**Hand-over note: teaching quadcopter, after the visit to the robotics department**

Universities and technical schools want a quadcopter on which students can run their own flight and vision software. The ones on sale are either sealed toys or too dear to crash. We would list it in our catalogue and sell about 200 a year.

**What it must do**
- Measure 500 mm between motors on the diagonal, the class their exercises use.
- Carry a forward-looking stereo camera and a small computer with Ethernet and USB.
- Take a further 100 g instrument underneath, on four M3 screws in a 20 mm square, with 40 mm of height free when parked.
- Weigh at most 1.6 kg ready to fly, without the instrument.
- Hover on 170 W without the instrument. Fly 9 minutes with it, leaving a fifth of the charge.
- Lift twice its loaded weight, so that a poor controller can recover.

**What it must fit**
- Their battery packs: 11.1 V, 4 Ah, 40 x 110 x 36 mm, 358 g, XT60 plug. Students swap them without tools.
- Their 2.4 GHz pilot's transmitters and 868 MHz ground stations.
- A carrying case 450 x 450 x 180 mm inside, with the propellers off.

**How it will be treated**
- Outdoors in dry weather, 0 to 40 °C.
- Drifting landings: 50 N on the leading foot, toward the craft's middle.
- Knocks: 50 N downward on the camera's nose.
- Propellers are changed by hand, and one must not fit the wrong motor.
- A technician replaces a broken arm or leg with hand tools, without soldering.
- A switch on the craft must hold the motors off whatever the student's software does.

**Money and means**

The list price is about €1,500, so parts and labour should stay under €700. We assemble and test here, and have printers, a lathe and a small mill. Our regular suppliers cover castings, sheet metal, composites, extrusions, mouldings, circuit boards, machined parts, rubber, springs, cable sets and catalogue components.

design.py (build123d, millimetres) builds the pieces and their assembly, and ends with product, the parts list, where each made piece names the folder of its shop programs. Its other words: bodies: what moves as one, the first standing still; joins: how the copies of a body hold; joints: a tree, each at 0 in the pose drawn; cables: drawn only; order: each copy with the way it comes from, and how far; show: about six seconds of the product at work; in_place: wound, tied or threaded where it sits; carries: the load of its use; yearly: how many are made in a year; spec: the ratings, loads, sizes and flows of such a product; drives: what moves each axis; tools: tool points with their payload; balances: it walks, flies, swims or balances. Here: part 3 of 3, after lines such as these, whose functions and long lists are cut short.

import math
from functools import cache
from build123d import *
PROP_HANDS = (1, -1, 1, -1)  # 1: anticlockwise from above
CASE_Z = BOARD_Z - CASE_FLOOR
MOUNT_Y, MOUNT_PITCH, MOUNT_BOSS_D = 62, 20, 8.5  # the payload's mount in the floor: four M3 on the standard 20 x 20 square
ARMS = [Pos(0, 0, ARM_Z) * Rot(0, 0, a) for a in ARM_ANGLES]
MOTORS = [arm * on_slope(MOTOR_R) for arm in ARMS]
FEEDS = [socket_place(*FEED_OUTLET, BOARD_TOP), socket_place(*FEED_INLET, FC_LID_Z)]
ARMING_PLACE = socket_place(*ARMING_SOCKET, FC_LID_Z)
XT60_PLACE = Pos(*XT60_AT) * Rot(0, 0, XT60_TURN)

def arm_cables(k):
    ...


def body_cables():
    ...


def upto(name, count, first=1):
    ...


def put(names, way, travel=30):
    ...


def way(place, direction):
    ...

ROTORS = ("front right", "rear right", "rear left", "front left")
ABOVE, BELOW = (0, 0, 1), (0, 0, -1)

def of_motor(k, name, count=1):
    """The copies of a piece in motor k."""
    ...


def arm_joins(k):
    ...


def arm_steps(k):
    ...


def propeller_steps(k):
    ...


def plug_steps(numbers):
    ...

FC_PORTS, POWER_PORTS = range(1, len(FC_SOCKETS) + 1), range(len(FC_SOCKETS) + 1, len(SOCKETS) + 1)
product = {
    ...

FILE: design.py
    # Machine screws and standoffs without a lock nut take medium thread locker, which is not listed
    "joins": [
        *[join for k in range(4) for join in arm_joins(k)],
        *[[pad, other, "glue"] for pad in upto("Damping pad", 4) for other in ("Top plate-1", "Flight controller base-1")],
        *[[insert, "Flight controller base-1", "press"] for insert in upto("Case insert", 4)],
        *[[insert, "Payload case-1", "press"] for insert in upto("Case insert", 4, 5) + upto("Mount insert", 4)],
        *[[insert, "Payload stay-1", "press"] for insert in upto("Stay insert", 2)],
        ["Upper aerial tie-1", "Leg-1", "press"], ["Lower aerial tie-1", "Leg-1", "press"],
        *[[f"Signal socket-{n}", "Flight controller board-1" if n in FC_PORTS else "Power board-1", "solder"] for n in (*FC_PORTS, *POWER_PORTS)],
        *[[f"Signal plug-{n}", f"Signal socket-{n}", "press"] for n in (*FC_PORTS, *POWER_PORTS)],
        ["Feed socket-1", "Power board-1", "solder"], ["Feed socket-2", "Flight controller board-1", "solder"], *[[f"Feed plug-{n}", f"Feed socket-{n}", "press"] for n in (1, 2)],
        ["Arming socket-1", "Flight controller board-1", "solder"], ["Arming plug-1", "Arming socket-1", "press"],
        ["Foam tape-1", "Satellite dish-1", "glue"], ["Foam tape-1", "Satellite module-1", "glue"],
        ["Foam tape-2", "Side pod-1", "glue"], ["Foam tape-2", "Control receiver-1", "glue"],
        *[[socket, "Computer-1", "solder"] for socket in ("Network socket-1", *upto("USB socket", 2))],
        ["Battery pad-1", "Power board-1", "glue"],
        *[["Battery strap-1", other, "tie"] for other in ("Battery-1", "Power board-1")],
        *[[seal, "Power board-1", "glue"] for seal in upto("Joint seal", 2)],
        ["XT60 lead half-1", "XT60 board half-1", "press"],
        *[[sleeve, half, "press"] for half, first in (("XT60 lead half-1", 1), ("XT60 board half-1", 3)) for sleeve in upto("Lead sleeve", 2, first)],
    ],
    "joints": [{"name": name, "type": "hinge", "on": "frame", "moves": f"{name} rotor", "at": list(motor.position), "axis": way(motor, ABOVE)} for name, motor in zip(ROTORS, MOTORS)],
    # 0.0104 N m per ampere: 10 A steadily, 13.5 A at 8,500 rpm, where a propeller lifts 9 N; the craft hovers at 5,300 rpm
    "drives": [{"joint": name, "by": of_motor(k, "Stator core") + of_motor(k, "Motor magnets"), "rated": 0.1, "peak": 0.14, "speed": 51000, "brake": False} for k, name in enumerate(ROTORS)],
    "tools": [{"on": "Payload case-1", "at": [0, MOUNT_Y, CASE_Z], "payload_kg": 0.1}],
    "carries": [{"on": ["Payload case-1"], "newtons": 1}],
    "balances": True,

    # Supply rails
    #   11.1 V, 15 A in a hover, 54 A at full throttle, where the speed controllers limit it: battery, 12 AWG leads, XT60, 12 AWG pigtail, main fuse (two of 40 A),
    #     planes of the power board; a 25 A fuse and an 18 AWG pair for each of the four speed controllers (20 A; each limits its supply to 13.5 A).
    #   5 V flight, 3 A: a converter behind its own fuse, for the flight controller and what hangs on it (0.7 A); its lead also brings the divided battery voltage.
    #   5 V payload, 3 A: a second converter behind its own fuse, for the computer, the camera and two USB devices (2.3 A). The two rails share only the return.
    #   3.3 V: a regulator on the flight controller (0.15 A; on the bench it runs from its USB socket) and one on each speed controller.
    # Motors: each has three phase leads through bullets from its speed controller, which takes its throttle by a yellow twisted pair from a socket of its own.
    #   No brakes or encoders: the controllers sense the idle phase, and lower the throttle no faster than drag slows the rotor, so that the hub nuts stay tight.
    # Sensors and radios, on 5 V from the flight controller's sockets: satellite receiver and compass ("satellite"), data radio, 868 MHz ("radio"),
    #   control receiver, 2.4 GHz ("receiver"). Gyroscope, barometer and log memory are on its board. The camera is on the computer's USB, the computer on "computer".
    # The pack has no cut-off of its own, which would stop the motors in flight: the flight controller reads its voltage, sounds the buzzer and lands at 10.5 V.
    # Stop: all four throttle signals pass a gate. It opens only while the latching arming button (on the four-pole socket) is in and a second, locked processor on the flight
    #   controller's board agrees; the button is then lit. That processor reads the receiver itself, on a line that the main one can't drive. After each power-up, press and lost link
    #   it waits until the pilot's switch has gone from stop to fly; at stop, or with the link lost for 1 s, it shuts the gate. Released, or with its lead broken, the button shuts
    #   the gate whatever either processor does. The speed controllers then turn their bridges off. The main processor's hardware watchdog stops the pulses too;
    #   pulling the XT60 isolates everything.
    "cables": [*[c for k in range(4) for c in arm_cables(k)], *body_cables()],
    "order": [
        {"put": ["Power board-1"]},
        put([f"Signal socket-{n}" for n in POWER_PORTS] + ["Feed socket-1"], ABOVE), put("Feed plug-1", way(FEEDS[0], (1, 0, 0)), 5), *plug_steps(POWER_PORTS),
        put("Radio bracket-1", ABOVE), put(upto("Bracket screw", 2), BELOW), put(upto("Bracket nut", 2), ABOVE),
        put("Data radio-1", (1, 0, 0), 45), put(upto("SMA nut", 2), (-1, 0, 0)),
        put(upto("Computer spacer", 4), ABOVE), put(upto("Computer screw", 4), BELOW),
        put(["Computer-1", "Network socket-1", *upto("USB socket", 2)], ABOVE), put(upto("Computer screw", 4, 5), ABOVE),
        put("Battery pad-1", ABOVE), put("Battery cradle-1", ABOVE),
        {"group": "pigtail", "steps": [{"put": ["XT60 board half-1"]}, put(upto("Lead sleeve", 2, 3), way(XT60_PLACE, (0, 1, 0)))]},
        put("@pigtail", ABOVE), {"put": upto("Joint seal", 2), "in_place": "poured"},
        {"group": "stay", "steps": [{"put": ["Payload stay-1"]}, put(upto("Stay insert", 2), ABOVE)]},
        {"group": "payload", "steps": [
            {"put": ["Payload case-1"]}, put(upto("Case insert", 4, 5), ABOVE), put(upto("Mount insert", 4), BELOW), put(["Camera-1", *upto("Camera lens", 2)], ABOVE),
            put("Payload lid-1", ABOVE), put(upto("Lid screw", 4), ABOVE)]},
        put("@payload", (0, 1, 0), 40), put(upto("Payload bolt", 2), BELOW), put(upto("Payload nut", 2), ABOVE), put("@stay", ABOVE), put(upto("Camera screw", 2), ABOVE),
        *[step for k in range(4) for step in arm_steps(k)],
        put(upto("Frame screw", 8), BELOW),
        {"group": "pod", "steps": [
            {"put": ["Side pod-1"]}, put("Arming button-1", (1, 0, 0)), put("Button nut-1", (-1, 0, 0)), put("Foam tape-2", (-1, 0, 0)), put("Control receiver-1", (-1, 0, 0))]},
        {"group": "top", "steps": [{"put": ["Top plate-1"]}, put("@pod", (1, 0, 0)), put(upto("Bracket screw", 2, 3), ABOVE), put(upto("Bracket nut", 2, 3), BELOW)]},
        put("@top", ABOVE, 80), put(upto("Frame screw", 12, 9) + upto("Frame screw", 2, 25), ABOVE),
        {"put": ["Upper aerial tie-1", "Lower aerial tie-1"], "in_place": "tied"}, put(upto("Post", 4), ABOVE), put(upto("Damping pad", 4), ABOVE),
        {"group": "controller board", "steps": [{"put": ["Flight controller board-1"]}, put([f"Signal socket-{n}" for n in FC_PORTS] + upto("Throttle socket", 4) + ["Feed socket-2", "Arming socket-1"], ABOVE)]},
        {"group": "flight controller", "steps": [
            {"put": ["Flight controller base-1"]}, put(upto("Case insert", 4), ABOVE), put("@controller board", ABOVE), put("Flight controller lid-1", ABOVE), put(upto("Controller screw", 4), ABOVE)]},
        put("@flight controller", ABOVE, 60), put("Feed plug-2", way(FEEDS[1], (1, 0, 0)), 5), *plug_steps(FC_PORTS),
        put("Arming plug-1", way(ARMING_PLACE, (1, 0, 0)), 5), put(upto("Throttle plug", 4), (0, -1, 0), 5),
        {"group": "deck", "steps": [
            {"put": ["Deck-1"]}, put("Satellite dish-1", ABOVE), put("Foam tape-1", ABOVE), put("Satellite module-1", ABOVE), put("Satellite dome-1", ABOVE), put(upto("Dome screw", 3), BELOW)]},
        put("@deck", ABOVE, 50), put(upto("Frame screw", 4, 21), ABOVE),
        *[put([f"Aerial elbow-{n}", f"Aerial whip-{n}"], (-1, 0, 0), 10) for n in (1, 2)],
        put("Battery-1", (0, -1, 0), 130), {"put": ["Battery strap-1"], "in_place": "threaded"},
        {"group": "battery plug", "steps": [{"put": ["XT60 lead half-1"]}, put(upto("Lead sleeve", 2), way(XT60_PLACE, (0, -1, 0)))]},
        put("@battery plug", way(XT60_PLACE, (0, -1, 0))), put("Balance plug-1", ABOVE),
        *[step for k in range(4) for step in propeller_steps(k)],
    ],
    "show": [
        {"move": {name: hand * turns * 360 for name, hand, turns in zip(ROTORS, PROP_HANDS, rotors)}, "seconds": 1.5, "steady": True}
        for rotors in ((1, 1, 1, 1), (5, 5, 5, 5), (10, 8, 10, 8), (13, 13, 15, 11))],
    "spec": {"grams": 1400, "volts": 11.1, "watts": 170, "run_hours": 0.15,
             "loads": [*[{"on": of_motor(k, "Motor base")[0], "newtons": 10, "way": way(motor, ABOVE)} for k, motor in enumerate(MOTORS)],  # thrust on a full pack without the current limit
                       {"on": "Foot-1", "newtons": 50, "way": way(ARMS[0], (-1, 0, 0))},  # a landing with drift
                       {"on": "Camera-1", "newtons": 50, "way": list(BELOW)}]},  # a knock on the nose
}
